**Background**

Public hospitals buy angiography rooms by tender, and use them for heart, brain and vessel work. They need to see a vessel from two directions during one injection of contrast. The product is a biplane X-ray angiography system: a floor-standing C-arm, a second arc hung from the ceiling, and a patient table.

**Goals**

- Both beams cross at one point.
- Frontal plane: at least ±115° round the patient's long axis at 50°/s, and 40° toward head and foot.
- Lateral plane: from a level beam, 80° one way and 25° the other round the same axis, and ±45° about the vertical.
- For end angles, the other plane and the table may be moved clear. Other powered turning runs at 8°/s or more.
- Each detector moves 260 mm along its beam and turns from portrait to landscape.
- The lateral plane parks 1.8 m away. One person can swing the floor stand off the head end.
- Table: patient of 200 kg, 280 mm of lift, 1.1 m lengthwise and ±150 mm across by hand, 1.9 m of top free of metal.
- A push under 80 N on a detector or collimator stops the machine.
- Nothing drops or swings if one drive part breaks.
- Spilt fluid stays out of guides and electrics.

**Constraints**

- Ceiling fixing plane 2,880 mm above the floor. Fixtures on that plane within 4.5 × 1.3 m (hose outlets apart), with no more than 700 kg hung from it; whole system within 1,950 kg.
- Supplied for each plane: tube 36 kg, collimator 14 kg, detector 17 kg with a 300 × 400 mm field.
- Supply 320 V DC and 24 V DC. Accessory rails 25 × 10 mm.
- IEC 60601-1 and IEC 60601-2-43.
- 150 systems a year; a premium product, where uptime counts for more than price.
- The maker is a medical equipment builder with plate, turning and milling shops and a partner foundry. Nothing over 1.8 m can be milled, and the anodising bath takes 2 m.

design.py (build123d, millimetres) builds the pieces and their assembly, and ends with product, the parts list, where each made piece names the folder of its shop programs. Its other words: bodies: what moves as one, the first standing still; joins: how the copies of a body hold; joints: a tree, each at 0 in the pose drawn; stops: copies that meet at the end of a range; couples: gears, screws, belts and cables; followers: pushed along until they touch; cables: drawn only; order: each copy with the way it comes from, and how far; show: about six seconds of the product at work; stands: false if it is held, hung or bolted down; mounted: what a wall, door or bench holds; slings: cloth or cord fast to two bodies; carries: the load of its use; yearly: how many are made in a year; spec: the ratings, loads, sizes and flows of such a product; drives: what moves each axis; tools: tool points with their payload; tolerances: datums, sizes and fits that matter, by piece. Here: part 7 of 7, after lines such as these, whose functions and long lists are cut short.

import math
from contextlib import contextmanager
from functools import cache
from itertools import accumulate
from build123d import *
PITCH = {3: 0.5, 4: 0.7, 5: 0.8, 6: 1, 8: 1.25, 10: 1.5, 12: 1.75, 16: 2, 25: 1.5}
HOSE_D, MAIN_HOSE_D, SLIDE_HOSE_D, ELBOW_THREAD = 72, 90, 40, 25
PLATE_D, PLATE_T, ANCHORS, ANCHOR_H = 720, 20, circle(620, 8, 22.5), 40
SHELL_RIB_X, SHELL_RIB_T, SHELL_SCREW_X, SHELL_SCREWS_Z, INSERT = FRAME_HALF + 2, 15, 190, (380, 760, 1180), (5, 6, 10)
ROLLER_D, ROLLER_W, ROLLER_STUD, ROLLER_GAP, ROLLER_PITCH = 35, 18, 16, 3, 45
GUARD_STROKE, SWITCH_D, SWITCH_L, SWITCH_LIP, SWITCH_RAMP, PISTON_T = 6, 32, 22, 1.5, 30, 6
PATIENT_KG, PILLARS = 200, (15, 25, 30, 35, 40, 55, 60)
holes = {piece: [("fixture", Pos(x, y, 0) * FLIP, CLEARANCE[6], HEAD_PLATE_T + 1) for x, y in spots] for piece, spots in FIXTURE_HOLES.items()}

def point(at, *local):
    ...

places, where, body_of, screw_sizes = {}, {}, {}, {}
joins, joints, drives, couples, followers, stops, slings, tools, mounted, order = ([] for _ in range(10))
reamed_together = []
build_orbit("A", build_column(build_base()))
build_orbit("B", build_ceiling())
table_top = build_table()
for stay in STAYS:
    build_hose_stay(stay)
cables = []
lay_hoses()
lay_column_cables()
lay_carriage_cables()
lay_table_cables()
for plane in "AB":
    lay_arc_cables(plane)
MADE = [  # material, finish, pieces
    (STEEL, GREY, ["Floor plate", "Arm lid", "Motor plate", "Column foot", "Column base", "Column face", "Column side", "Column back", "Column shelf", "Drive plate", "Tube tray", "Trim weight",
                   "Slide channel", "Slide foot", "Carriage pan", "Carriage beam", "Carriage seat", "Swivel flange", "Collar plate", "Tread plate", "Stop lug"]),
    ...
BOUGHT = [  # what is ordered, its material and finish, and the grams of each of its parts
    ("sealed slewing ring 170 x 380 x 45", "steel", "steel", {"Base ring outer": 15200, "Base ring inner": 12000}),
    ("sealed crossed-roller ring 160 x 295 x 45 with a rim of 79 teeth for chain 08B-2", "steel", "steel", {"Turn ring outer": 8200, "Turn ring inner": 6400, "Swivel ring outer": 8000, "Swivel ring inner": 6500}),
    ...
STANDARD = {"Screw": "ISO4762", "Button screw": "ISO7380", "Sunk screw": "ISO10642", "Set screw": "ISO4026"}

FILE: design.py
def thread(male, d, start, end, pitch=None):
    return {"male": male, "d": d, "pitch": pitch or PITCH[d], "from": start, "to": end}


OWN_THREADS = {"Buffer": (True, 8, 0, -8, None), "Hose elbow": (True, ELBOW_THREAD, 0, -13, None), "Elbow nut": (False, ELBOW_THREAD, 0, 6, None), "Guard switch": (True, 8, -SWITCH_L, -SWITCH_L - 8, None),
               "Anchor stud": (True, 16, ANCHOR_H, 0, None), "Override button": (True, 16, 0, -8, None), "Bonded nut": (False, 8, 0, 12, None),
               "Track roller": (True, ROLLER_STUD, -15, -32, 1.5), "Roller nut": (False, ROLLER_STUD, 0, 14.8, 1.5), "Stop button": (True, 22, 0, -14, 1), "Button nut": (False, 22, 0, 6, 1)}


def threads(piece):
    found = [thread(False, d, point(at), point(at, 0, 0, -depth)) for kind, at, d, depth in holes.get(piece, []) if kind == "tapped"]
    if piece.startswith("Pillar"):
        d, length = map(int, piece.split("M")[1].split("x"))
        found += [thread(True, d, [0, 0, 0], [0, 0, -8]), thread(False, d, [0, 0, length], [0, 0, length - 11])]
    if piece in OWN_THREADS:
        male, d, start, end, pitch = OWN_THREADS[piece]
        found.append(thread(male, d, [0, 0, start], [0, 0, end], pitch))
    return {"threads": found} if found else {}


product = {
    "name": "Biplane angiography system",
    "yearly": 150,
    "pieces": {
        **{piece: {"folder": piece.lower().replace(" ", "_").replace("-", "_"), "material": material, "finish": finish} for material, finish, pieces in MADE for piece in pieces if piece in places},
        **{piece: {"bought": name, "material": material, "finish": finish, "grams": grams, **threads(piece)} for name, material, finish, parts in BOUGHT for piece, grams in parts.items()},
        **{piece: {"bought": f"{STANDARD[kind]} M{d}x{length}"} for piece, (kind, d, length) in screw_sizes.items()},
        **{f"Nut M{d}": {"bought": f"ISO4032 M{d}"} for d in (4, 12, 16)},
        "Insert": {"bought": f"INSERT M{INSERT[0]}x{INSERT[2]}"},
        "Washer M4": {"bought": "ISO7089 M4"}, "Dowel 8x18": {"bought": "ISO2338 8x18"}, "Dowel 8x24": {"bought": "ISO2338 8x24"}, "Dowel 16x28": {"bought": "ISO2338 16x28"}},
    "bodies": {body: [copy for copy in body_of if body_of[copy] == body] for body in dict.fromkeys(body_of.values())},
    "joins": joins,
    "joints": joints,
    "stops": stops,
    "couples": couples,
    "followers": followers,
    "drives": drives,
    "tools": tools,
    "slings": slings,
    "cables": cables,
    "order": order,
    "show": [{"move": {"carriage travel": -400, "table lift": 30, "floor lift": -50, "ceiling lift": -40, "table length": -100}, "seconds": 1.5},
             {"move": {"propeller": 22, "floor orbit": -12, "ceiling orbit": -16, "ceiling swivel": 8}, "seconds": 1.5},
             {"move": {"propeller": -22, "floor orbit": 12, "ceiling orbit": 28, "ceiling swivel": -8, "table cross": 30}, "seconds": 2},
             {"move": {"propeller": 0, "floor orbit": 0, "ceiling orbit": 6, "ceiling swivel": 0, "floor lift": 0, "ceiling lift": 0, "stand turn": 3}, "seconds": 1},
             {"move": {"floor detector turn": 90, "ceiling detector turn": 90, "table length": 100}, "seconds": 1}],
    "carries": [{"on": [table_top], "newtons": round(9.81 * PATIENT_KG)}],
    "tolerances": {"together": reamed_together},
    "stands": False,
    "mounted": mounted,
    "spec": {"grams": 1700000},  # floor stand 665 kg, ceiling stand 570 kg, table 450 kg
}
